Hand-over note: shoulder plane for a tool retailer that supplies furniture workshops

The customer's joiners trim tenon shoulders, cheeks and rebates in oak and similar hardwoods, mostly across end grain. They want a premium shoulder plane, 3,000 a year. Quality of adjustment sells it, and cost comes second.

What they need:

- It trims at least 28 mm in one pass, enters a rebate 36 mm wide, and cuts right into the corner on either side.
- The sole is 180 to 230 mm long. The plane weighs 1.4 to 2.0 kg, so that it carries through end grain without tiring the arm.
- The sides are square to the sole within 0.05 mm, because the plane is also used lying on its side.
- The gap ahead of the cutting edge can be set from 0.2 mm or less up to at least 2.5 mm.
- Depth is set by the fingers. If the control turns, one turn should change the depth by 0.3 to 0.5 mm: fine enough for a thin shaving, quick enough for a new setting.
- The blade comes out for sharpening without tools and goes back within 0.1 mm sideways. At least 10 mm of it can be sharpened away.
- Left- and right-handed joiners use the plane upright and on either side. Its grips must suit all of these and be reset without tools. A hard push is 150 N, on any grip and in any direction used.
- It stands ready for use in the customer's tool cabinet, in a bay 270 mm long and 130 mm high.

The workshops are dusty and unheated, and hands are often damp. The plane will be knocked against benches. No product standard applies. Processes, materials and suppliers are open.

**Design reasoning**

**1. What a 150 N push does**

At a steady cut the blade resists with as much as the hands push. On a low bed that is 150 × cos 15° = 145 N along the blade, which the clamp must hold. On a grip, the same push bends its fixing. Lying down, the plane is also pushed across its rear grip. I take grip loads at half the grip's height.

**2. A low blade for end grain**

The blade lies bevel up on a 15° bed. With a 25° bevel it cuts at 40°.

The alternative is bevel down on a 40° bed. A 134.5 mm blade would then end 86 mm up instead of 35 mm, lifting the rear hand away from the cut. Its 6.8 mm bevel would also hang free of the bed. Bevel up, the bed supports the blade to within 2.6 mm of the edge. The bed's lip stops there, 0.67 mm thick, because a feather edge would break.

**3. A frame as wide as the cut**

The body is 31.75 mm wide and the blade 32 mm, so the blade can reach either side. The sole is 203.6 mm long.

The body is ductile iron, which gives the weight and survives knocks. Milling it from a solid block would start from 210 × 31.75 × 69.4 mm, or 3.3 kg, for a plane of 1.7 kg. A sand casting with a core starts near the shape. Its nose is hollow, with 4.4 mm of wall behind the side pockets. A channel 22 mm wide leaves 4.9 mm walls beside the blade. The pockets and a 22 mm finger hole give low grips.

**4. Clamping without a hammer**

A wedge is simple but needs a hammer. I use a lever cap that hooks under a fixed pin, with a thumb wheel under its tail.

- The wheel stands 55 mm behind the pin, and the middle of the cap's nose 36.75 mm ahead of it. So 500 N at the wheel gives 500 × 55 / 36.75 = 750 N at the nose.
- The wheel's M6 thread needs about 500 × 0.2 × 0.006 = 0.6 N·m for this.
- Friction on the bed holds 0.15 × 1,250 = 188 N, against the 145 N needed.
- A hard turn of 1 N·m gives 833 N at the wheel and 2,080 N on the 6.35 mm pin. The cap is 20 mm wide between walls 22 mm apart, so the pin bends with 2,080 × (2 × 22 − 20) / 8 / 25 = 250 MPa. Cold-drawn free-cutting steel bears that, as it yields above 375 MPa.

The cap is A356 aluminium, cast in a metal die. It arches over the finger hole. A cradle 0.6 mm deep keeps it hooked when the wheel is eased for feeding. Backing the wheel off 1.9 turns lets it slide out.

**5. Depth in one turn**

A plain M6 screw moves the blade 1 mm a turn, which is only 1 × sin 15° = 0.26 mm of depth. I add a second thread. The shaft screws through a pivot in the bed with a right-hand pitch of 1 mm. A traveller pinned to the blade rides on its nose, on a left-hand pitch of 0.5 mm. The pitches add up: 1.5 × sin 15° = 0.39 mm a turn. The traveller also needs no collar or clip.

A new blade moves 2.5 mm back and 2.3 mm forward with the gap at 1.5 mm. The threads reach 7 mm forward, and a second hole in the blade, 7 mm behind the first, adds as much again. That allows nearly 14 mm of sharpening.

**6. Finding the same corner again**

Fixed guides could not correct a blade ground slightly askew. Two M4 set screws in each wall bear on the blade's narrow tang. The working side's pair touches it and puts the edge flush with that side. The other pair is eased by 0.03 mm, about 15° of turn, so the blade slides. Held against the working side's pair, it returns to its place. Locking patches keep them there.

The blade is O1 tool steel, 3.175 mm thick, hardened to about 60 HRC. To remove it, the joiner takes out the cap, lifts the blade off the traveller, turns its head on edge in a recess over the throat and draws it out backwards.

**7. A gap that opens and closes**

A one-piece sole has one gap, and shims behind a loose nose would change it in steps. Instead the front 67 mm of the sole is a sliding toe. Its 22 mm tongue has 0.03 mm of play in the body. An M6 screw from the top locks it, and the ends of that screw's slot limit the travel to 2.9 mm. An M8 × 0.75 screw, held lengthwise by a dowel in a groove, moves it both ways. With the edge level with the sole, the gap runs from 0.1 to 3.0 mm.

**8. Grips that follow the plane onto its side**

The front knob screws into the top or either side. At the rear, three tapped holes would crowd the cap's 20 mm barrel. Here the knob swings 90° to either side in a cross slot and locks at any angle by spreading a split pin. An O-ring on the pin drags in the bore, so the loosened knob stays where it is put.

The price is sideways hold. A 150 N push at half height needs 150 × 26.7 mm = 4 N·m, and I estimate that the lock gives about 2 N·m.

The knobs are 27 mm tall. At 45 mm the rear one would reach about 133 mm, too high for the bay.

**Making 3,000 a year**

- Body and toe: sand cast, milled and tapped, with draft, fillets and grinding stock. The body's recesses keep a powder coat against rust. Body, toe and fulcrum pin are ground together, so that sole and sides come out as single faces.
- Cap: gravity die cast, parted on its middle plane, then milled, bored, tapped and coated black. It has no undercuts.
- Blade: cut from sheet and reamed with round inside corners, then hardened, then ground, with the tang's sides parallel within 0.01 mm.
- Shaft and studs: turned from 42CrMo4, bought hardened and tempered.
- Pivot, traveller and fulcrum pin: turned from free-cutting steel.
- Toe screws: turned from 303 stainless steel, because they stay in damp recesses.
- Wheel, depth knob and split pin: turned from brass bar.
- Knobs: turned from mahogany and varnished.
- Bought: four M4 × 5 set screws, M6 washer, 3 × 12 dowel, 5.5 × 1.5 O-ring.

**Putting it together**

1. Press in the fulcrum pin, lock on the toe, grind sole and sides, then take the toe off and clean both.
2. Press in the dowel and start the set screws.
3. Press the depth knob on the shaft, screw on pivot and traveller, and lower the pivot into its bore.
4. Feed in the blade and seat it on the traveller's pin. Turn in the working side's set screws until the edge is flush with that side, then the other pair until it touches the tang, and ease that pair by 15°.
5. Put the adjusting screw in the toe and raise both, so that the groove takes the dowel. Fit washer and locking screw.
6. Glue the studs into the knobs.
7. Push the split pin with its O-ring into the cap, and screw in the rear knob and the wheel.
8. Slide the cap under the fulcrum pin and clamp it. Screw in the front knob and oil the bright faces and the studs.

**Check against the brief**

- Cut at least 28 mm, rebate 36 mm: met, 32 mm over the blade, the widest part with the knobs upright.
- Corner on either side: met, the blade is 0.25 mm wider than the body and shifts sideways.
- Sole 180 to 230 mm: met, 203.6 mm.
- Mass 1.4 to 2.0 kg: met, 1.7 kg.
- Sides square within 0.05 mm: to be tested on ground bodies.
- Gap 0.2 to 2.5 mm: met for cuts up to 0.19 mm deep. The range is 0.1 to 3.0 mm with the edge level with the sole, and each 0.1 mm of depth narrows the gap by 0.1 / tan 15° − 0.1 / tan 40° = 0.25 mm. No stop keeps the edge off the toe, so the gap must be set last. Even then, a toe closed fully strikes a blade set 0.04 mm deep, so it needs an adjustable stop before release.
- Depth 0.3 to 0.5 mm a turn: met, 0.39 mm. Backlash is an estimated 80° of the knob, so the last move must be forward.
- Blade out without tools: met, two fingers free the cap's 21.5 mm wheel with 0.6 / 0.0215 = 28 N each, and once the cap is slid out, the blade lifts off its pin.
- Blade back within 0.1 mm: met by calculation, and to be tested. With both pairs of screws eased, 0.06 mm of play would let the edge stand up to 0.06 + 49.5 × 0.06 / 29.5 = 0.16 mm off. So the working side's pair touches the tang and only the other pair is eased by 0.03 mm, which leaves 0.03 + 49.5 × 0.03 / 29.5 = 0.08 mm. The margin is thin: 4° more on the eased M4 screws, 0.7 × 4 / 360 = 0.008 mm, uses up the rest.
- Sharpening 10 mm: met, nearly 14 mm.
- Grips for either hand, upright and on either side, reset without tools: met. The front knob has three places and the rear one swings through 180°.
- Push of 150 N: missed in part.
  - Forward, both studs bear a single push. They are of the shaft's 42CrMo4, which yields above 650 MPa: 150 N brings the rear one's M5 neck, the weaker place, to 150 × 23.7 / 8.3 = 430 MPa. For repeated pushes this isn't enough to go by, as the thread is a notch: the neck's fatigue life must be worked out, and the neck made thicker if it falls short. In brass, that neck would start to yield at about 100 N when locked clear of its slot's front wall, and a slack front stud could yield at its thread relief. Unlike brass, the steel needs oil against rust.
  - Sideways, the rear knob slips at an estimated 2 / 0.0267 = 75 N at half height, and at less near its top. Before release it needs a seat that holds it by shape, upright and on either side, and a test with 150 N; the angles in between are lost. Still to be worked out is how the stud can drop into that seat and yet spread the split pin.
  - The split pin's short brass thread takes the same bending as the rear neck and must be tested with 150 N too.
  - On the cap's palm, a forward push goes into the fulcrum pin, which bears it: added in full to the 2,080 N of a hard turn, it makes 2,230 × (2 × 22 − 20) / 8 / 25 = 268 MPa.
- Bay 270 × 130 mm: met, about 238 × 116 mm.
- Dust, damp and knocks: to be tested. The bright iron faces and the steel studs rely on oil against rust.
- Premium cost level: not costed.

The model doesn't have the rear knob's seat, the toe's stop or the body's powder coat yet.

design.py (build123d, millimetres) builds the pieces and their assembly, and ends with product, the parts list, where each made piece names the folder of its shop programs. Its other words: bodies: what moves as one, the first standing still; joins: how the copies of a body hold; joints: a tree, each at 0 in the pose drawn; after: joints that move first; holds_by: the pair that keeps a setting, or hand, or load; stops: copies that meet at the end of a range; couples: gears, screws, belts and cables; followers: pushed along until they touch; order: each copy with the way it comes from, and how far; show: about six seconds of the product at work; comes_out: pulls right out; carries: the load of its use; yearly: how many are made in a year; spec: the ratings, loads, sizes and flows of such a product; turn: leaves its place by turning.

FILE: design.py
"""Large shoulder plane. Body and toe have x from nose to heel; what lies on the bed has x along it, from the cutting edge."""
from math import cos, pi, radians, sin, tan

from build123d import *


WIDTH, HEEL, HEEL_CORNER, NOSE_FLAT, BREAK, DRAFT = 31.75, 203.6, 200, 42, 1.3, 2
HALF = WIDTH / 2
EDGE, BED_ANGLE, LIP = 68.5, 15, 2.5
BED = Pos(EDGE, 0, 0) * Rot(0, -BED_ANGLE, 0)


def on_bed(along, above, radius=0):
    """An outline's row from sizes along and above the bed."""
    a = radians(BED_ANGLE)
    return EDGE + along * cos(a) - above * sin(a), along * sin(a) + above * cos(a), radius


# Body; an outline is rows of (x, z, corner radius)
SKYLINE = [(-2, -3, 0), (-2, 30, 0), (0.5, 40, 20), (0.5, 47, 10), (-11.5, 62, 7), (15, 69, 90), (42.5, 69.5, 16), (54.5, 60.5, 16), (100, 67.5, 300),
           (138.5, 67.5, 13), (153.5, 31.5, 13), (189.5, 31.5, 11), (196, 17.5, 13), (208, 12.5, 0), (208, -3, 0)]
TOE_L, THROAT_R = 67, 6.5
THROAT = [(TOE_L, -4, 0), (TOE_L, 4, 0), (62.5, 11, 20), (62.5, 31.5, 14), (99, 35, 14), on_bed(40, 0, THROAT_R), on_bed(-1, 0)]
THROAT_RIM = [on_bed(-0.2, 0.2), (61, 10.5, 21), (61, 32.5, 15), (100, 36.5, 15), on_bed(41, 0.2, THROAT_R)]
POCKET = [(4.5, 26, 6), (4.5, 38.5, 6.5), (42, 52.5, 160), (92, 59.5, 5.5), (95.5, 42.5, 5), (62, 39, 18), (55, 26, 4)]
POCKET_FLOOR = [(7.5, 30.5, 3), (7.5, 37.5, 3), (42, 51, 160), (91, 58, 4.5), (94, 43.5, 4), (60.5, 40, 14), (53.5, 30.5, 4)]
POCKET_DEPTH, CHANNEL_W, ROOF_END, CORE_R = 5.5, 22, 119, 2
PAD_FROM, PAD_TO, PAD_W, PAD_STOCK, BED_RELIEF = 97, 133, 21, 1.5, 1.5  # rear part of the bed, and the cast floor ahead of it
CHANNEL = [on_bed(12, 8, 3), on_bed(12, 32, 4), on_bed(42, 32, 4),  # room over the throat to turn the blade's head on edge and draw it out
           (101, 61, 4), (ROOF_END, 62.5, 0), (ROOF_END, 84, 0), (222, 84, 0), (222, 0, 0), (212, 0, 0), (212, 22, 0), (197, 22, 0),
           on_bed(PAD_TO, PAD_STOCK), on_bed(PAD_FROM, PAD_STOCK), on_bed(PAD_FROM, -14, 3),
           on_bed(71, -13, 5), on_bed(62, -BED_RELIEF, 5), on_bed(34.5, -BED_RELIEF, 3), on_bed(31, 3)]
SCOOP_X, SCOOP_Z, SCOOP_R = 190, 5.5, 40
HOLLOW = [(9, 2, 0), (9, 46, 6), (50, 55, 20), (104, 61, 0), (104, 24, 0), (56, 2, 0)]
HOLLOW_W, CROSS_BAR, CROSS_BAR_D = 12, (54.5, 28.5), 8
BRIDGE_Z, BRIDGE_D = 27, 17  # its slot stops the locking screw just above the toe
FINGER, FINGER_D, SIDE_HOLE, SINK_D = (127.5, 28.5), 22, (41.5, 62), 7.5
SET_SCREWS, SET_SINK_D = (49.5, 79), 4.6
SET_D, SET_PITCH, SET_L, SET_PLAY = 4, 0.7, 5, 0.03
FULCRUM, FULCRUM_D, FULCRUM_PRESS, DOWEL_PRESS = (55, 42.5), 6.35, 0.04, 0.02
FRONT_SEAT, SEAT_D, FRONT_TAP = (-45.5, 80), 9, 12

# Toe and its screws
SEAT_Z, TONGUE_W, TONGUE_H, TONGUE_GAP, TONGUE_PLAY = 19, 22, 3.5, 0.4, 0.03
TOE_POCKET_W, TOE_FLOOR = 16, 9
TOE_POCKET_X, MOUTH_CLOSE, MOUTH_OPEN = 34, 1.4, 1.5
LOCK_X, LOCK_HEAD_D, LOCK_HEAD_H, DRIVE_W, DRIVE_DEPTH = 25.5, 12.7, 5, 1.6, 1.6
LOCK_D, LOCK_L, LOCK_THREAD, LOCK_TAP, LOCK_SLOT_W = 6, 48, 11.5, 12, 6.6
WASHER_BORE, WASHER_D, WASHER_T = 6.4, 12, 1.6
RECESS_Z, RECESS_W, RECESS_SINK = 59.5, 15, 66
SLOT_X, SLOT_RUN = LOCK_X + (MOUTH_CLOSE - MOUTH_OPEN) / 2, MOUTH_CLOSE + MOUTH_OPEN - (LOCK_SLOT_W - LOCK_D)
ADJUST_Z, ADJUST_D, ADJUST_PITCH, ADJUST_L, ADJUST_TAP, ADJUST_HEAD_D, ADJUST_HEAD_L = 16.5, 8, 0.75, 8, 9.1, 12, 9
NOTCH_W, NOTCH_L, ADJUST_RELIEF_D, GROOVE_D, GROOVE_W, DOWEL_X, DOWEL_D, DOWEL_L = 13, 10.6, 7, 6.5, 3.1, 4.5, 3, 12
DOWEL_Z, DOWEL_HOLE = ADJUST_Z + GROOVE_D / 2 + 0.3, DOWEL_D - DOWEL_PRESS

# Blade and its adjuster, along and above the bed
BLADE_W, BLADE_T, BLADE_L, HEAD_L, TANG_W, TANG_CROWN, TANG_R = 32, 3.175, 134.5, 31, 18.5, 2.5, 3
BEVEL, SIDE_BEVEL, SIDE_LAND = 25, 30, 0.4
DRIVE_HOLES, DRIVE_HOLE_D, BACKLASH = (87.5, 94.5), 4.5, 0.04  # the second hole takes over once 5 to 6 are ground off the edge
AXIS_Z, PIVOT_X, PIVOT_D, PIVOT_PLAY, PIVOT_DEPTH, SHAFT_SLOT_W, SUNK = -6, 108, 12, 0.03, 15.5, 8, 0.4
TRAVELLER_D, TRAVELLER_FOOT, NOSE_D, NOSE_PITCH, SHAFT_TIP, SHAFT_STEP = 14, -10.5, 5, 0.5, 78, 99  # the nose's thread is left-handed
SHAFT_D, SHAFT_PITCH, SHAFT_NECK, NECK_D = 6, 1, 133, 4.2
DEPTH_KNOB_X, DEPTH_KNOB_D, DEPTH_KNOB_L, DEPTH_KNOB_DOME = 145, 15.5, 8.5, 1.3
KNURL_PITCH, KNURL_DEPTH, KNURL_HELIX, KNURL_FILL = 1.2, 0.2, 30, 0.9
SPIGOT_D, SPIGOT_L, SPIGOT_PRESS = 3.5, 5.5, 0.01  # the spigot is knurled

# Lever cap, along and above the bed
CAP_W, WEB_W, WEB_Z, BARREL_Z, TAIL_Z = 20, 12, 21.5, 46.5, 4.2
PALM_CENTRE, PALM_R, CROWN_R, PALM_BLEND = (43, -8), 100, 19, 3.5
CAP_HOLE, CAP_HOLE_D, NOSE_X, NOSE_L, NOSE_W, NOSE_STOCK = (80.5, 30), 11, 16, 4.5, 17, 1.2
CRADLE_D, CRADLE_DEPTH, STEP_TOP = 6.4, 0.6, 43.7  # seat of the fulcrum pin
LIP_TOP = FULCRUM[1] - CRADLE_D / 2 + CRADLE_DEPTH
FLANGE = [(NOSE_X, BLADE_T - NOSE_STOCK, 0), (NOSE_X, 6, 1), (55, STEP_TOP, 2), (64.5, STEP_TOP, 4), (82, 59.5, 0), (150, 59.5, 0), (150, 0, 0), (139.5, 0, 0), (129, 25, 40),
          (107, 43, 30), (75, 42, 18), (66, 35, 4), (76, 23.5, 2), (57, 23.5, 14), (42, 9, 15), (23, 5.2, 3), (NOSE_X + 3, BLADE_T - NOSE_STOCK, 0)]  # nose, step and arch
WEB = [(63, 28, 0), (63, 39, 0), (82, 48, 0), (117, 48, 0), (133, WEB_Z, 0), (82.5, WEB_Z, 7), (78.5, 6, 1.5), (76, 19, 9)]
WHEEL_X, WHEEL_D, WHEEL_H, FOOT_D, FOOT_L = 110, 21.5, 7.5, 7.5, 8.5
ROD_D, ROD_L, ROD_TAP, GATE_L, GATE_Z = 6, 14, 15.5, 24, WEB_Z + 0.3
SWING_X, SWING_SLOT_W, SPLIT_D, SPLIT_TO = 115.5, 6.1, 8, 124
SPLIT_FROM, SPLIT_PLAY, SPLIT_FLAT, SLIT_W, SLIT_FLOOR, SLIT_TO, POINT_SEAT = 110, 0.03, 3, 0.8, -1.2, 120.2, -1.9
RING_X, RING_BORE, RING_CORD, RING_GROOVE_D, RING_GROOVE_W = 122.1, 5.5, 1.5, 5.6, 2

# Knobs; the rows are (radius, height, corner radius)
KNOB = [(7.8, 0, 0), (9.7, 2, 3), (7.5, 13, 16), (13.2, 22, 6), (11.3, 26, 2), (4, 27, 40), (0, 27, 0)]
COLLAR_D, COLLAR_T, FRONT_CONE, REAR_CONE, STUD_D, FRONT_NECK_D, FRONT_RISE, REAR_RISE = 15, 1.2, 2.8, 1.3, 6, 8.5, 5.8, 13.2
FRONT_THREAD, RELIEF_D, RELIEF_L, REAR_D, REAR_PITCH, REAR_THREAD, REAR_STEP, POINT_D, POINT_L = 10, 4.6, 2, 5, 0.5, 5.2, 6, 4, 1.25
SHANK_D, SHANK_L, GLUE = 8, 14, 0.1
REAR_L, BORE_FLOOR = REAR_RISE - POINT_SEAT, SPLIT_FROM - (SWING_SLOT_W - STUD_D) / 2

UP, DOWN, BACK = (Align.CENTER, Align.CENTER, Align.MIN), (Align.CENTER, Align.CENTER, Align.MAX), (Align.MIN, Align.CENTER, Align.MIN)


def outline(rows):
    """A flat face with straight sides and round corners."""
    with BuildSketch() as sketch:
        with BuildLine():
            FilletPolyline([row[:2] for row in rows], radius=[row[2] for row in rows], close=True)
        make_face()
    return sketch.face()


def pierced(face, centre, d):
    return face - Pos(centre) * Face(Wire.make_circle(d / 2))


def slab(face, width, round_edges=0):
    """A side outline drawn out to both sides of the parting, with draft."""
    with BuildPart() as part:
        extrude(face, width / 2)
        draft(part.faces().sort_by(Axis.Z)[1:-1], Plane.XY, DRAFT)
        if round_edges:
            fillet(part.faces().sort_by(Axis.Z)[-1].edges(), round_edges)
        mirror(about=Plane.XY)
    return Plane.XZ * part.part


def rod(d, z0, z1, low=0, high=0):
    """A round length along z, with chamfers at its low and high end."""
    with BuildPart() as part:
        with Locations((0, 0, z0)):
            Cylinder(d / 2, z1 - z0, align=UP)
        for end, size in ((0, low), (-1, high)):
            if size:
                chamfer(part.faces().sort_by(Axis.Z)[end].edges(), size)
    return part.part


def groove(d, z, width):
    return rod(30, z, z + width) - rod(d, z, z + width)


def knurled(blank, d, z0, z1):
    """Rolls a diamond knurl into the rim of diameter d, between two heights."""
    count, root, step = round(pi * d / KNURL_PITCH), d / 2 - KNURL_DEPTH, KNURL_PITCH / 2 / tan(radians(KNURL_HELIX))
    rows, x, y, z = int((z1 - z0) / step) - 1, root - 0.02, KNURL_FILL * KNURL_PITCH / 2, KNURL_FILL * step
    tooth = ConvexPolyhedron([(d / 2, 0, 0), (x, y, 0), (x, 0, z), (x, -y, 0), (x, 0, -z)]).solid()
    with BuildPart() as part:
        add(blank)
        Cylinder(root, 100, mode=Mode.INTERSECT)
        add([Pos(0, 0, (z0 + z1 + (2 * row + 1 - rows) * step) / 2) * Rot(0, 0, (k + row / 2) * 360 / count) * tooth for row in range(rows) for k in range(count)])
    return part.part


def body_core():
    """The cast room inside the body: channel for the cap, scoop in the heel, hollow nose."""
    with BuildPart() as core:
        with BuildSketch(Plane.YZ.offset(SCOOP_X - 1)):
            SlotCenterPoint((0, 30), (0, SCOOP_Z + CHANNEL_W / 2), CHANNEL_W)
        extrude(amount=30)
        with Locations((SCOOP_X + SCOOP_R, 0)):
            Cylinder(SCOOP_R, 80, align=UP, mode=Mode.INTERSECT)
        fillet(core.faces().sort_by(Axis.X)[0].edges(), 3)
        add(slab(outline(CHANNEL), CHANNEL_W, CORE_R))
        add(slab(pierced(pierced(outline(HOLLOW), CROSS_BAR, CROSS_BAR_D), (LOCK_X, BRIDGE_Z), BRIDGE_D), HOLLOW_W, CORE_R))
    return core.part


def side_pockets():
    with BuildPart() as pockets:
        loft([Plane.XZ.offset(HALF - POCKET_DEPTH) * outline(POCKET_FLOOR), Plane.XZ.offset(HALF) * outline(POCKET)], ruled=True)
        fillet(pockets.faces().sort_by(Axis.Y)[-1].edges(), CORE_R)
        mirror(about=Plane.XZ)
    return pockets.part


def throat():
    """The shaving opening with its chamfered rims, which body and toe share."""
    with BuildPart() as opening:
        extrude(Plane.XZ.offset(HALF) * outline(THROAT_RIM), -2, taper=45)
        mirror(about=Plane.XZ)
        extrude(Plane.XZ * outline(THROAT), HALF, both=True)
    return opening.part


def make_body():
    with BuildPart() as body:
        extrude(Plane.XZ * outline(SKYLINE), HALF, both=True)
        chamfer([e for f in body.faces().filter_by(Plane.XZ) for e in f.edges()], BREAK)
        with BuildSketch():  # sole and round heel
            with BuildLine():
                heel = ThreePointArc((HEEL_CORNER, -HALF), (HEEL, 0), (HEEL_CORNER, HALF))
                Polyline(heel @ 1, (-20, HALF), (-20, -HALF), heel @ 0)
            make_face()
        extrude(amount=80, mode=Mode.INTERSECT)
        Box(10, WIDTH, NOSE_FLAT, align=(Align.MAX, Align.CENTER, Align.MIN), mode=Mode.SUBTRACT)
        Box(EDGE + LIP, WIDTH, SEAT_Z, align=BACK, mode=Mode.SUBTRACT)  # seat of the toe
        Box(EDGE + LIP, TONGUE_W, SEAT_Z + TONGUE_H + TONGUE_GAP, align=BACK, mode=Mode.SUBTRACT)
        for room in (side_pockets(), body_core(), throat()):
            add(room, mode=Mode.SUBTRACT)
        set_holes = [(on_bed(x, BLADE_T / 2)[:2], SET_D, SET_SINK_D) for x in SET_SCREWS]
        for side in (1, -1):  # finger hole, the front knob's side places, and set screws
            for (x, z), d, sink in ((FINGER, FINGER_D, FINGER_D + 2 * BREAK), (SIDE_HOLE, STUD_D, SINK_D), *set_holes):
                with Locations(Pos(x, -side * HALF, z) * Rot(side * 90, 0, 0)):
                    CounterSinkHole(d / 2, sink / 2, HALF, 90)
        with Locations(Plane.XZ):
            with Locations(on_bed(*FULCRUM)[:2]):
                Hole(FULCRUM_D / 2)
        for width, z, up, taper in ((LOCK_SLOT_W, RECESS_Z, -RECESS_Z, 0), (RECESS_W, RECESS_Z, 12, 0), (RECESS_W, RECESS_SINK, 5, -45)):
            with BuildSketch(Pos(SLOT_X, 0, z)):  # slot, recess and chamfer for the locking screw
                SlotCenterToCenter(SLOT_RUN, width)
            extrude(amount=up, taper=taper, mode=Mode.SUBTRACT)
        with Locations((DOWEL_X, 0)):
            add(rod(DOWEL_HOLE, DOWEL_Z, DOWEL_Z + DOWEL_L), mode=Mode.SUBTRACT)  # the pin is pressed home on its floor
        with Locations(BED):
            with Locations(((PAD_FROM + PAD_TO) / 2, 0)):
                Box(PAD_TO - PAD_FROM + 2, PAD_W, 5, align=UP, mode=Mode.SUBTRACT)
                Box(PAD_TO - PAD_FROM + 2, SHAFT_SLOT_W, SHAFT_SLOT_W / 2 - AXIS_Z, align=DOWN, mode=Mode.SUBTRACT)
            with Locations((PIVOT_X, 0)):
                Cylinder(PIVOT_D / 2, PIVOT_DEPTH, align=DOWN, mode=Mode.SUBTRACT)
            with Locations((FRONT_SEAT[0], 0, FRONT_SEAT[1])):
                Cylinder(SEAT_D / 2, 3, align=UP, mode=Mode.SUBTRACT)
                Cylinder(STUD_D / 2, FRONT_TAP, align=DOWN, mode=Mode.SUBTRACT)
    return body.part


def toe_pocket():
    with BuildPart() as pocket:
        with BuildSketch(Pos(TOE_POCKET_X + 25, 0, TOE_FLOOR)):
            RectangleRounded(50, TOE_POCKET_W, 4)
        extrude(amount=20)
        draft(pocket.faces().sort_by(Axis.Z)[1:-1], Plane.XY.offset(TOE_FLOOR), -DRAFT)
        fillet(pocket.faces().sort_by(Axis.Z)[0].edges(), CORE_R)
    return pocket.part


def make_toe():
    with BuildPart() as toe:
        Box(TOE_L, WIDTH, SEAT_Z, align=BACK)
        Box(TOE_L, TONGUE_W - TONGUE_PLAY, SEAT_Z + TONGUE_H, align=BACK)
        add([toe_pocket(), throat()], mode=Mode.SUBTRACT)
        with BuildSketch(Plane.YZ):  # room for the adjusting screw's head
            SlotCenterPoint((0, ADJUST_Z + 5), (0, ADJUST_Z), NOTCH_W)
        extrude(amount=NOTCH_L, mode=Mode.SUBTRACT)
        with Locations(Pos(NOTCH_L, 0, ADJUST_Z) * Rot(0, 90, 0)):
            Cylinder(ADJUST_D / 2, ADJUST_TAP, align=UP, mode=Mode.SUBTRACT)
        with Locations((LOCK_X, 0, SEAT_Z + TONGUE_H)):
            Cylinder(LOCK_D / 2, LOCK_TAP, align=DOWN, mode=Mode.SUBTRACT)
    return toe.part


def make_locking_screw():
    with BuildPart() as screw:
        add(rod(LOCK_HEAD_D, 0, LOCK_HEAD_H, high=0.4))
        add(rod(LOCK_D, -LOCK_L, 0, low=0.7))
        with Locations((0, 0, LOCK_HEAD_H)):
            Box(LOCK_HEAD_D, DRIVE_W, DRIVE_DEPTH, align=DOWN, mode=Mode.SUBTRACT)
    return screw.part


def make_adjusting_screw():
    with BuildPart() as screw:
        add(rod(ADJUST_HEAD_D, 0, ADJUST_HEAD_L, 0.4, 0.3))
        add(rod(ADJUST_D, ADJUST_HEAD_L, ADJUST_HEAD_L + ADJUST_L, high=0.6))
        add(groove(GROOVE_D, DOWEL_X - GROOVE_W / 2, GROOVE_W), mode=Mode.SUBTRACT)
        add(groove(ADJUST_RELIEF_D, ADJUST_HEAD_L, 2 * ADJUST_PITCH), mode=Mode.SUBTRACT)
        Box(ADJUST_HEAD_D, DRIVE_W, DRIVE_DEPTH, align=UP, mode=Mode.SUBTRACT)
    return screw.part


def make_fulcrum_pin():
    """Pressed in over-long, and ground flush with the body's sides."""
    return rod(FULCRUM_D + FULCRUM_PRESS, -HALF, HALF)


def blade_outline():
    with BuildSketch() as sketch:
        with BuildLine():
            corner = (BLADE_L - TANG_CROWN, TANG_W / 2)
            FilletPolyline((0, 0), (0, BLADE_W / 2), (HEAD_L, BLADE_W / 2), (HEAD_L, TANG_W / 2), corner, radius=(0, 0, TANG_R))
            TangentArc((BLADE_L, 0), corner, tangent=(0, 1))
            mirror(about=Plane.XZ)
        make_face()
    return sketch.face()


def make_blade():
    with BuildPart() as blade:
        extrude(blade_outline(), BLADE_T)
        with Locations([(x, 0) for x in DRIVE_HOLES]):
            Hole(DRIVE_HOLE_D / 2)
        split(bisect_by=Plane(Rot(0, -BEVEL, 0)), keep=Keep.BOTTOM)
        for side in (1, -1):
            split(bisect_by=Plane(Pos(0, side * BLADE_W / 2, SIDE_LAND) * Rot(-side * SIDE_BEVEL, 0, 0)), keep=Keep.BOTTOM)
    return blade.part


def make_pivot():
    with BuildPart() as pivot:
        add(rod(PIVOT_D - PIVOT_PLAY, -PIVOT_DEPTH, -SUNK, 0.6, 0.3))
        with Locations(Pos(0, 0, AXIS_Z) * Rot(0, 90, 0)):
            Hole(SHAFT_D / 2)
    return pivot.part


def make_traveller():
    with BuildPart() as traveller:
        add(rod(TRAVELLER_D, TRAVELLER_FOOT, -SUNK, 0.3, 0.3))
        add(rod(DRIVE_HOLE_D - BACKLASH, -SUNK, BLADE_T - SUNK, high=0.4))
        with Locations(Pos(0, 0, AXIS_Z) * Rot(0, 90, 0)):
            Hole(NOSE_D / 2)
    return traveller.part


def make_shaft():
    """A right-hand thread in the pivot and a left-hand one in the traveller: a turn feeds the blade by the sum of their pitches."""
    with BuildPart() as shaft:
        add(rod(NOSE_D, SHAFT_TIP, SHAFT_STEP, low=0.4))
        add(rod(SHAFT_D, SHAFT_STEP, SHAFT_NECK, low=0.5))
        with Locations((0, 0, SHAFT_NECK)):
            Cone(SHAFT_D / 2, NECK_D / 2, 2, align=UP)
        add(rod(NECK_D, SHAFT_NECK + 2, DEPTH_KNOB_X))
        add(rod(SPIGOT_D + SPIGOT_PRESS, DEPTH_KNOB_X, DEPTH_KNOB_X + SPIGOT_L, high=0.3))
    return shaft.part


def depth_knob_blank():
    with BuildPart() as knob:
        with BuildSketch(Plane.XZ):
            with BuildLine():
                r, top = DEPTH_KNOB_D / 2, (0, DEPTH_KNOB_L + DEPTH_KNOB_DOME)
                side = Polyline(top, (0, 0), (r - 0.6, 0), (r, 0.6), (r, DEPTH_KNOB_L))
                TangentArc(top, side @ 1, tangent=(1, 0))
            make_face()
        revolve()
        Cylinder(SPIGOT_D / 2, SPIGOT_L + 1, align=UP, mode=Mode.SUBTRACT)
    return knob.part


def make_depth_knob():
    return knurled(depth_knob_blank(), DEPTH_KNOB_D, 0.3, DEPTH_KNOB_L)

def cap_casting():
    with BuildPart() as palm:  # a crowned wheel whose rim is the palm's face
        with BuildSketch(Pos(PALM_CENTRE[0], 0, PALM_CENTRE[1])):
            with BuildLine():
                crown = CenterArc((PALM_R - CROWN_R, 0), CROWN_R, -60, 120)
                Polyline(crown @ 1, (0, (crown @ 1).Y), (0, (crown @ 0).Y), crown @ 0)
            make_face()
        revolve(axis=Axis((PALM_CENTRE[0], 0, PALM_CENTRE[1]), (0, -1, 0)), revolution_arc=180)
    with BuildPart() as cap:
        with BuildSketch(Plane.YZ):  # barrel and tail, seen from behind
            SlotCenterPoint((0, (BARREL_Z + TAIL_Z + CAP_W / 2) / 2), (0, BARREL_Z), CAP_W)
        extrude(amount=150)
        add(palm.part, mode=Mode.INTERSECT)
        fillet(cap.faces().filter_by(GeomType.TORUS).edges(), PALM_BLEND)
        Box(FULCRUM[0], NOSE_W, WEB_Z, align=BACK)  # the square nose passes between the set screws
        add(slab(outline(FLANGE), CAP_W + 1), mode=Mode.INTERSECT)
        add(slab(pierced(outline(WEB), CAP_HOLE, CAP_HOLE_D), WEB_W, 1))
        fillet([e for e in cap.edges(Select.NEW) if abs(abs(e.center().Y) - WEB_W / 2) < 0.001], 1.5)
    return cap.part


def make_lever_cap():
    with BuildPart() as cap:
        add(cap_casting())
        split(bisect_by=Plane.XY.offset(BLADE_T))
        with BuildSketch(Plane.XZ):  # the cradle takes the clamping force, the step behind it a push, the lip ahead of it a pull
            SlotCenterPoint((FULCRUM[0], STEP_TOP + 2), FULCRUM, CRADLE_D)
            with Locations((FULCRUM[0], LIP_TOP)):
                Rectangle(10, 10, align=(Align.MAX, Align.MIN))
        extrude(amount=CAP_W, both=True, mode=Mode.SUBTRACT)
        with BuildSketch(Plane.YZ.offset(BORE_FLOOR)):  # pushed home, the split pin has its thread under the slot
            with Locations((0, BARREL_Z)):
                Circle(SPLIT_D / 2)
        extrude(amount=40, mode=Mode.SUBTRACT)
        with BuildSketch(Plane.XZ):
            SlotCenterPoint((SWING_X, BARREL_Z + CAP_W / 2), (SWING_X, BARREL_Z), SWING_SLOT_W)
        extrude(amount=CAP_W, both=True, mode=Mode.SUBTRACT)
        with Locations((WHEEL_X, 0, GATE_Z)):
            Box(GATE_L, WEB_W, 2, align=DOWN, mode=Mode.SUBTRACT)  # milled flat round the wheel's thread
            Cylinder(ROD_D / 2, ROD_TAP, align=UP, mode=Mode.SUBTRACT)
    return cap.part


def cap_wheel_blank():
    with BuildPart() as wheel:
        add(rod(FOOT_D, 0, FOOT_L, low=0.6))
        add(rod(WHEEL_D, FOOT_L, FOOT_L + WHEEL_H, 0.7, 0.7))
        add(rod(ROD_D, FOOT_L + WHEEL_H, FOOT_L + WHEEL_H + ROD_L, high=0.7))
        add(groove(RELIEF_D, FOOT_L + WHEEL_H, RELIEF_L), mode=Mode.SUBTRACT)  # thread relief
    return wheel.part


def make_cap_wheel():
    return knurled(cap_wheel_blank(), WHEEL_D, FOOT_L + 0.4, FOOT_L + WHEEL_H - 0.4)


def make_split_pin():
    """The stud comes in along -x, through the thick leg, and bears on the thin one. The edges of the thick leg's flat wedge in the bore."""
    with BuildPart() as pin:
        add(rod(SPLIT_D - SPLIT_PLAY, SPLIT_FROM, SPLIT_TO, 0.6, 0.4))
        add(groove(RING_GROOVE_D, RING_X - RING_GROOVE_W / 2, RING_GROOVE_W), mode=Mode.SUBTRACT)
        with Locations((SLIT_FLOOR, 0, SPLIT_FROM)):
            Box(SLIT_W, SPLIT_D, SLIT_TO - SPLIT_FROM, align=BACK, mode=Mode.SUBTRACT)
        with Locations((SPLIT_FLAT, 0, SPLIT_FROM)):
            Box(SPLIT_D, SPLIT_D, RING_X - SPLIT_FROM, align=BACK, mode=Mode.SUBTRACT)
        with Locations(Pos(SLIT_FLOOR, 0, SWING_X) * Rot(0, 90, 0)):
            Cylinder(REAR_D / 2, SPLIT_D, align=UP, mode=Mode.SUBTRACT)
            Cylinder((REAR_D - REAR_PITCH) / 2, SLIT_FLOOR - POINT_SEAT, align=DOWN, mode=Mode.SUBTRACT)  # seat of the stud's point
    return pin.part


def make_knob():
    with BuildPart() as knob:
        revolve(Plane.XZ * outline([(0, 0, 0), *KNOB]))
        Cylinder(SHANK_D / 2, SHANK_L + 1, align=UP, mode=Mode.SUBTRACT)
    return knob.part


def collar(neck_d, cone):
    """What both studs have: the shank that is glued into the knob, and the collar under it."""
    with BuildPart() as top:
        add(rod(SHANK_D - GLUE, 0, SHANK_L, high=0.5))
        add(rod(COLLAR_D, -COLLAR_T, 0))
        with Locations((0, 0, -COLLAR_T)):
            Cone(neck_d / 2, COLLAR_D / 2, cone, align=DOWN)
    return top.part


def make_front_stud():
    with BuildPart() as stud:
        add(collar(FRONT_NECK_D, FRONT_CONE))
        add(rod(FRONT_NECK_D, -FRONT_RISE, -COLLAR_T))
        add(rod(STUD_D, -FRONT_RISE - FRONT_THREAD, -FRONT_RISE, low=0.7))
        add(groove(RELIEF_D, -FRONT_RISE - RELIEF_L, RELIEF_L), mode=Mode.SUBTRACT)  # thread relief
    return stud.part


def make_rear_stud():
    with BuildPart() as stud:
        add(collar(STUD_D, REAR_CONE))
        add(rod(STUD_D, REAR_STEP - REAR_L, -COLLAR_T, low=(STUD_D - REAR_D) / 2))  # leans on the slot's walls when the knob is pushed
        add(rod(REAR_D, POINT_L - REAR_L, REAR_STEP - REAR_L, low=(REAR_D - POINT_D) / 2))
        add(rod(POINT_D, -REAR_L, POINT_L - REAR_L))  # its dog point presses the thin leg
    return stud.part


def make_set_screw():
    with BuildPart() as screw:
        add(rod(SET_D, -SET_L, 0, low=0.5))
        with BuildSketch():
            RegularPolygon(SET_D / 4, 6, major_radius=False)
        extrude(amount=-2.3, mode=Mode.SUBTRACT)
    return screw.part


def make_washer():
    with BuildPart() as washer:
        Cylinder(WASHER_D / 2, WASHER_T, align=UP)
        Hole(WASHER_BORE / 2)
    return washer.part


def make_retaining_pin():
    return rod(DOWEL_D, 0, DOWEL_L, 0.3, 0.6)  # its lead-in clears the unreamed end of the hole


def make_o_ring():
    with BuildPart() as ring:
        Torus((RING_BORE + RING_CORD) / 2, RING_CORD / 2)
    return ring.part


FRAME = Rot(0, 0, -90)  # the heel points to -y
ON_BED = FRAME * BED
LENGTHWISE = Rot(0, 90, 180)  # lays z along x, and x upward
FRONT_KNOB = ON_BED * Pos(FRONT_SEAT[0], 0, FRONT_SEAT[1] + FRONT_RISE)
REAR_KNOB = ON_BED * Pos(SWING_X, 0, BARREL_Z + REAR_RISE)
SHAFT = ON_BED * Pos(0, 0, AXIS_Z) * LENGTHWISE
BARREL = ON_BED * Pos(0, 0, BARREL_Z) * LENGTHWISE
WHEEL = ON_BED * Pos(WHEEL_X, 0, BLADE_T)
CAP_NOSE = ON_BED * Pos(NOSE_X + NOSE_L, 0, BLADE_T) * Rot(-90, 0, 0)
LOCK = FRAME * Pos(LOCK_X, 0, RECESS_Z + WASHER_T)
ADJUST = FRAME * Pos(0, 0, ADJUST_Z) * LENGTHWISE
# The working side's pair touches the tang, and only the other is eased
SET_PLACES = [ON_BED * Pos(x, -side * (TANG_W / 2 + play + SET_L), BLADE_T / 2) * Rot(side * 90, 0, 0) for side, play in ((1, 0), (-1, SET_PLAY)) for x in SET_SCREWS]

if __name__ == "__main__":
    knob, set_screw = make_knob(), make_set_screw()
    assembly = Compound(children=[
        FRAME * make_body(),  # Body-1
        FRAME * make_toe(),  # Toe-1
        LOCK * Rot(0, 0, 50) * make_locking_screw(),  # Locking screw-1
        LOCK * Pos(0, 0, -WASHER_T) * make_washer(),  # Washer-1
        ADJUST * make_adjusting_screw(),  # Adjusting screw-1
        FRAME * Pos(DOWEL_X, 0, DOWEL_Z) * make_retaining_pin(),  # Retaining pin-1
        ON_BED * Pos(FULCRUM[0], 0, FULCRUM[1]) * Rot(90, 0, 0) * make_fulcrum_pin(),  # Fulcrum pin-1
        *[place * set_screw for place in SET_PLACES],  # Set screw
        ON_BED * make_blade(),  # Blade-1
        ON_BED * Pos(PIVOT_X, 0, 0) * make_pivot(),  # Pivot-1
        ON_BED * Pos(DRIVE_HOLES[0], 0, 0) * make_traveller(),  # Traveller-1
        SHAFT * make_shaft(),  # Shaft-1
        SHAFT * Pos(0, 0, DEPTH_KNOB_X) * make_depth_knob(),  # Depth knob-1
        ON_BED * make_lever_cap(),  # Lever cap-1
        WHEEL * make_cap_wheel(),  # Cap wheel-1
        BARREL * make_split_pin(),  # Split pin-1
        BARREL * Pos(0, 0, RING_X) * make_o_ring(),  # O-ring-1
        FRONT_KNOB * make_front_stud(),  # Front stud-1
        REAR_KNOB * make_rear_stud(),  # Rear stud-1
        *[place * knob for place in (FRONT_KNOB, REAR_KNOB)],  # Knob
    ])


def way(place, x=0, y=0, z=1):
    return list((place * Pos(x, y, z)).position - place.position)


def line(place):
    return {"at": list(place.position), "axis": way(place)}


def thread(d, pitch, start, end, male=False):
    """From point to point, or between two heights on the z axis."""
    start, end = (list(p) if isinstance(p, (tuple, Vector)) else [0, 0, p] for p in (start, end))
    return {"male": male, "d": d, "pitch": pitch, "from": start, "to": end}


def made(folder, material, finish, *threads):
    return {"folder": folder, "material": material, "finish": finish, "threads": list(threads)}


IRON, BRASS, STAINLESS, STEEL, WOOD = "ductile iron", "brass C360", "stainless steel 303", "free-cutting steel 11SMnPb30", "mahogany"
SHAFT_STEEL = "alloy steel 42CrMo4"  # hardened and tempered as sold
TOOL_STEEL = "tool steel O1"
CAP_ALLOY = "aluminium A356"
REARWARD, NORMAL, UPWARD = way(SHAFT), way(ON_BED), [0, 0, 1]
FEED = SHAFT_PITCH + NOSE_PITCH  # the blade's travel in one turn of the depth knob
ADVANCE = (EDGE - TOE_L) * sin(radians(BED_ANGLE + BEVEL)) / sin(radians(BEVEL))  # until the bevel meets the toe
RETRACT = PAD_FROM - DRIVE_HOLES[0] - TRAVELLER_D / 2  # until the traveller meets the bed
RELEASE = 360 * (GATE_Z - BLADE_T - FOOT_L - WHEEL_H)  # until the wheel meets the cap
ROCK, UNHOOK = 1.15, 680  # the cap rocks so far about its nose, and the wheel is backed off so far, before the lip passes under the fulcrum pin
STEP_GAP = (FULCRUM[1] - BLADE_T) * sin(radians(ROCK))  # between the pin and the step of the rocked cap

product = {
    "name": "Large shoulder plane",
    "yearly": 3000,
    "pieces": {
        "Body": made("body", IRON, "steel", thread(STUD_D, 1, *((BED * Pos(FRONT_SEAT[0], 0, FRONT_SEAT[1] - z)).position for z in (0, FRONT_TAP))),
                     *(thread(STUD_D, 1, (SIDE_HOLE[0], y, SIDE_HOLE[1]), (SIDE_HOLE[0], 0, SIDE_HOLE[1])) for y in (-HALF, HALF))),
        "Toe": made("toe", IRON, "steel", thread(LOCK_D, 1, (LOCK_X, 0, SEAT_Z + TONGUE_H), (LOCK_X, 0, SEAT_Z + TONGUE_H - LOCK_TAP)),
                    thread(ADJUST_D, ADJUST_PITCH, (NOTCH_L, 0, ADJUST_Z), (NOTCH_L + ADJUST_TAP, 0, ADJUST_Z))),
        "Locking screw": made("locking_screw", STAINLESS, "stainless steel", thread(LOCK_D, 1, -LOCK_L, LOCK_THREAD - LOCK_L, True)),
        "Adjusting screw": made("adjusting_screw", STAINLESS, "stainless steel",
                                thread(ADJUST_D, ADJUST_PITCH, ADJUST_HEAD_L + 2 * ADJUST_PITCH, ADJUST_HEAD_L + ADJUST_L, True)),
        "Fulcrum pin": made("fulcrum_pin", STEEL, "steel"),
        "Blade": made("blade", TOOL_STEEL, "polished steel"),
        "Pivot": made("pivot", STEEL, "steel", thread(SHAFT_D, SHAFT_PITCH, (-PIVOT_D / 2, 0, AXIS_Z), (PIVOT_D / 2, 0, AXIS_Z))),
        "Traveller": made("traveller", STEEL, "steel", thread(NOSE_D, NOSE_PITCH, (-TRAVELLER_D / 2, 0, AXIS_Z), (TRAVELLER_D / 2, 0, AXIS_Z))),
        "Shaft": made("shaft", SHAFT_STEEL, "steel", thread(NOSE_D, NOSE_PITCH, SHAFT_TIP, SHAFT_STEP - 1, True),
                      thread(SHAFT_D, SHAFT_PITCH, SHAFT_STEP, SHAFT_NECK - 2, True)),
        "Depth knob": made("depth_knob", BRASS, "brass"),
        "Lever cap": made("lever_cap", CAP_ALLOY, "black paint", thread(ROD_D, 1, (WHEEL_X, 0, GATE_Z), (WHEEL_X, 0, GATE_Z + ROD_TAP))),
        "Cap wheel": made("cap_wheel", BRASS, "brass", thread(ROD_D, 1, FOOT_L + WHEEL_H + RELIEF_L, FOOT_L + WHEEL_H + ROD_L, True)),
        "Split pin": made("split_pin", BRASS, "brass", thread(REAR_D, REAR_PITCH, (SPLIT_FLAT, 0, SWING_X), (SLIT_FLOOR + SLIT_W, 0, SWING_X))),
        "Front stud": made("front_stud", SHAFT_STEEL, "steel", thread(STUD_D, 1, -FRONT_RISE - FRONT_THREAD, -FRONT_RISE - RELIEF_L, True)),
        "Rear stud": made("rear_stud", SHAFT_STEEL, "steel", thread(REAR_D, REAR_PITCH, POINT_L - REAR_L, REAR_THREAD - REAR_L, True)),
        "Knob": made("knob", WOOD, "mahogany"),
        "Set screw": {"bought": f"ISO4026 M{SET_D}x{SET_L}", "finish": "blackened steel"},  # with a nylon locking patch, as none of them is tightened
        "Washer": {"bought": "ISO7089 M6", "finish": "stainless steel"},
        "Retaining pin": {"bought": "hardened dowel pin 3 m6 x 12, ISO 8734", "material": "bearing steel 100Cr6", "finish": "steel", "grams": 0.7},
        "O-ring": {"bought": "ORING 5.5x1.5", "material": "rubber NBR"},
    },
    "bodies": {
        "frame": ["Body-1"],
        "toe": ["Toe-1", "Washer-1"],
        "locking screw": ["Locking screw-1"],
        "adjusting screw": ["Adjusting screw-1"],
        "adjuster": ["Shaft-1", "Depth knob-1"],
        "blade": ["Blade-1", "Traveller-1"],
        "cap": ["Lever cap-1"],
        "wheel": ["Cap wheel-1"],
        "split pin": ["Split pin-1", "O-ring-1"],
        "rear knob": ["Rear stud-1", "Knob-2"],
        "front knob": ["Front stud-1", "Knob-1"],
        **{f"set screw {n}": [f"Set screw-{n}"] for n in (1, 2, 3, 4)},
    },
    "joins": [["Fulcrum pin-1", "Body-1", "press"], ["Retaining pin-1", "Body-1", "press"], ["Depth knob-1", "Shaft-1", "press"],
              ["Knob-1", "Front stud-1", "glue"], ["Knob-2", "Rear stud-1", "glue"]],
    "joints": [
        # As the wheel is backed off, its foot stays on the blade and the cradle sinks from the fulcrum pin; only then does the cap slide out
        {"name": "cap", "type": "turn-slide", "on": "frame", "moves": "cap", "at": list(CAP_NOSE.position), "axis": REARWARD, "about": way(CAP_NOSE),
         "range": {"slide": [-STEP_GAP, 130], "turn": [0, 1.7]}, "comes_out": True, "after": {"clamp": UNHOOK}, "holds_by": "hand"},
        {"name": "clamp", "type": "screw", "on": "cap", "moves": "wheel", **line(WHEEL), "pitch": 1, "range": [0, RELEASE]},
        # Its range is that of a new blade and the toe as drawn; the threads allow 7 forward
        {"name": "depth", "type": "screw", "on": "frame", "moves": "adjuster", **line(SHAFT * Pos(0, 0, PIVOT_X)), "pitch": SHAFT_PITCH,
         "range": [-360 * ADVANCE / FEED, 360 * RETRACT / FEED], "after": {"clamp": 30}},
        {"name": "blade", "type": "slide", "on": "frame", "moves": "blade", "at": list(ON_BED.position), "axis": REARWARD, "range": [-ADVANCE, RETRACT],
         "after": {"clamp": 30}, "holds_by": ["Cap wheel-1", "Blade-1"]},
        # The set screws also shift the blade sideways, flush with either side, while the pivot swivels; that shift has no joint
        *[{"name": f"side {n}", "type": "screw", "on": "frame", "moves": f"set screw {n}", **line(place), "pitch": SET_PITCH, "range": [0, 3600], "comes_out": True}
          for n, place in enumerate(SET_PLACES, 1)],
        {"name": "toe lock", "type": "screw", "on": "toe", "moves": "locking screw", **line(LOCK), "pitch": 1, "range": [0, 3600], "comes_out": True},
        {"name": "mouth", "type": "hinge", "on": "frame", "moves": "adjusting screw", **line(ADJUST),
         "range": [-360 * MOUTH_CLOSE / ADJUST_PITCH, 360 * MOUTH_OPEN / ADJUST_PITCH], "after": {"toe lock": 90}},
        {"name": "toe", "type": "slide", "on": "frame", "moves": "toe", **line(ADJUST), "range": [-MOUTH_OPEN, MOUTH_CLOSE],
         "after": {"toe lock": 90}, "holds_by": ["Toe-1", "Body-1"]},
        {"name": "tilt", "type": "hinge", "on": "cap", "moves": "split pin", **line(BARREL * Pos(0, 0, SWING_X)), "range": [-90, 90],
         "after": {"knob lock": 90}, "holds_by": ["O-ring-1", "Lever cap-1"]},  # while unlocked; in use the spread legs grip the bore
        {"name": "knob lock", "type": "screw", "on": "split pin", "moves": "rear knob", **line(REAR_KNOB), "pitch": REAR_PITCH, "range": [0, 3960], "comes_out": True},
        {"name": "front knob", "type": "screw", "on": "frame", "moves": "front knob", **line(FRONT_KNOB), "pitch": 1, "range": [0, 3960], "comes_out": True},
    ],
    "couples": [{"follows": "blade", "drive": "depth", "ratio": FEED / 360, "left": True, "between": ["Traveller-1", "Shaft-1"]},
                {"follows": "toe", "drive": "mouth", "ratio": -ADJUST_PITCH / 360, "between": ["Toe-1", "Adjusting screw-1"]}],
    "followers": [{"joint": "cap.turn", "between": ["Cap wheel-1", "Blade-1"], "toward": 1}],
    "stops": [{"joint": "cap.slide", "at": -STEP_GAP, "between": ["Lever cap-1", "Fulcrum pin-1"]},
              {"joint": "clamp", "at": 0, "between": ["Cap wheel-1", "Blade-1"]},
              {"joint": "clamp", "at": RELEASE, "between": ["Cap wheel-1", "Lever cap-1"]},
              {"joint": "blade", "at": -ADVANCE, "between": ["Blade-1", "Toe-1"]},
              {"joint": "blade", "at": RETRACT, "between": ["Traveller-1", "Body-1"]},
              {"joint": "toe lock", "at": 0, "between": ["Locking screw-1", "Washer-1"]},
              *[{"joint": "toe", "at": end, "between": ["Locking screw-1", "Body-1"]} for end in (-MOUTH_OPEN, MOUTH_CLOSE)],
              *[{"joint": "tilt", "at": end, "between": ["Rear stud-1", "Lever cap-1"]} for end in (-90, 90)],
              {"joint": "knob lock", "at": 0, "between": ["Rear stud-1", "Split pin-1"]},
              {"joint": "front knob", "at": 0, "between": ["Front stud-1", "Body-1"]}],
    "order": [
        {"put": ["Body-1"]},
        {"put": ["Fulcrum pin-1"], "from": [-1, 0, 0], "travel": 35},  # before the body is ground with its toe, which comes off again for cleaning
        {"put": ["Retaining pin-1"], "from": [0, 0, -1], "travel": 20},
        {"put": ["Set screw-1", "Set screw-2"], "from": [-1, 0, 0], "travel": 10},
        {"put": ["Set screw-3", "Set screw-4"], "from": [1, 0, 0], "travel": 10},
        {"group": "adjuster", "steps": [{"put": ["Shaft-1"]}, {"put": ["Depth knob-1"], "from": REARWARD, "travel": 10},
                                        {"put": ["Pivot-1"], "from": way(SHAFT, z=-1), "travel": 40}, {"put": ["Traveller-1"], "from": way(SHAFT, z=-1), "travel": 20}]},
        {"put": ["@adjuster"], "from": NORMAL, "travel": 70},
        {"put": ["Blade-1"], "path": [way(ON_BED, z=BLADE_T), way(SHAFT, z=-150)]},
        {"group": "toe", "steps": [{"put": ["Toe-1"]}, {"put": ["Adjusting screw-1"], "from": [0, 1, 0], "travel": 20}]},
        {"put": ["@toe"], "from": [0, 0, -1], "travel": 30},
        {"put": ["Washer-1"], "from": UPWARD, "travel": 15},
        {"put": ["Locking screw-1"], "from": UPWARD, "travel": 60},
        {"group": "rear knob", "steps": [{"put": ["Rear stud-1"]}, {"put": ["Knob-2"], "from": NORMAL, "travel": 20}]},
        {"group": "split pin", "steps": [{"put": ["Split pin-1"]}, {"put": ["O-ring-1"], "from": REARWARD, "travel": 6}]},
        {"group": "cap", "steps": [{"put": ["Lever cap-1"]}, {"put": ["@split pin"], "from": REARWARD, "travel": 30},
                                   {"put": ["@rear knob"], "from": NORMAL, "travel": 20}, {"put": ["Cap wheel-1"], "from": way(ON_BED, z=-1), "travel": 35}]},
        {"put": ["@cap"], "turn": {**line(CAP_NOSE), "angle": ROCK}, "from": REARWARD, "travel": 140},  # with the wheel backed off; it is tightened last
        {"group": "front knob", "steps": [{"put": ["Front stud-1"]}, {"put": ["Knob-1"], "from": NORMAL, "travel": 20}]},
        {"put": ["@front knob"], "from": NORMAL, "travel": 15},
    ],
    "carries": [{"on": ["Knob-1"], "newtons": 80}, {"on": ["Lever cap-1"], "newtons": 150}],

    "spec": {"size": [None, BLADE_W, None], "grams": 1700,
             "work": [{"drive": "depth", "by": "finger", "out": "blade", "travel": 4, "newtons": 100},
                      {"drive": "mouth", "by": "hand", "out": "toe", "travel": 2.5, "newtons": 20}],
             "loads": [*({"on": grip, "newtons": 150, "way": [0, 1, 0]} for grip in ("Knob-1", "Knob-2", "Lever cap-1")),
                       {"joint": "clamp", "newton_metres": 1}, {"joint": "depth", "newton_metres": 0.5}, {"joint": "mouth", "newton_metres": 1}]},

    "show": [{"move": {"clamp": 45, "toe lock": 90, "knob lock": 90}, "seconds": 0.7},
             {"move": {"depth": 540, "tilt": 70}, "seconds": 1.4},
             {"move": {"depth": -50, "tilt": -45}, "seconds": 1.8},
             {"move": {"mouth": -450}, "seconds": 1.2},
             {"move": {"clamp": 0, "toe lock": 0, "knob lock": 0}, "seconds": 0.9}],
}
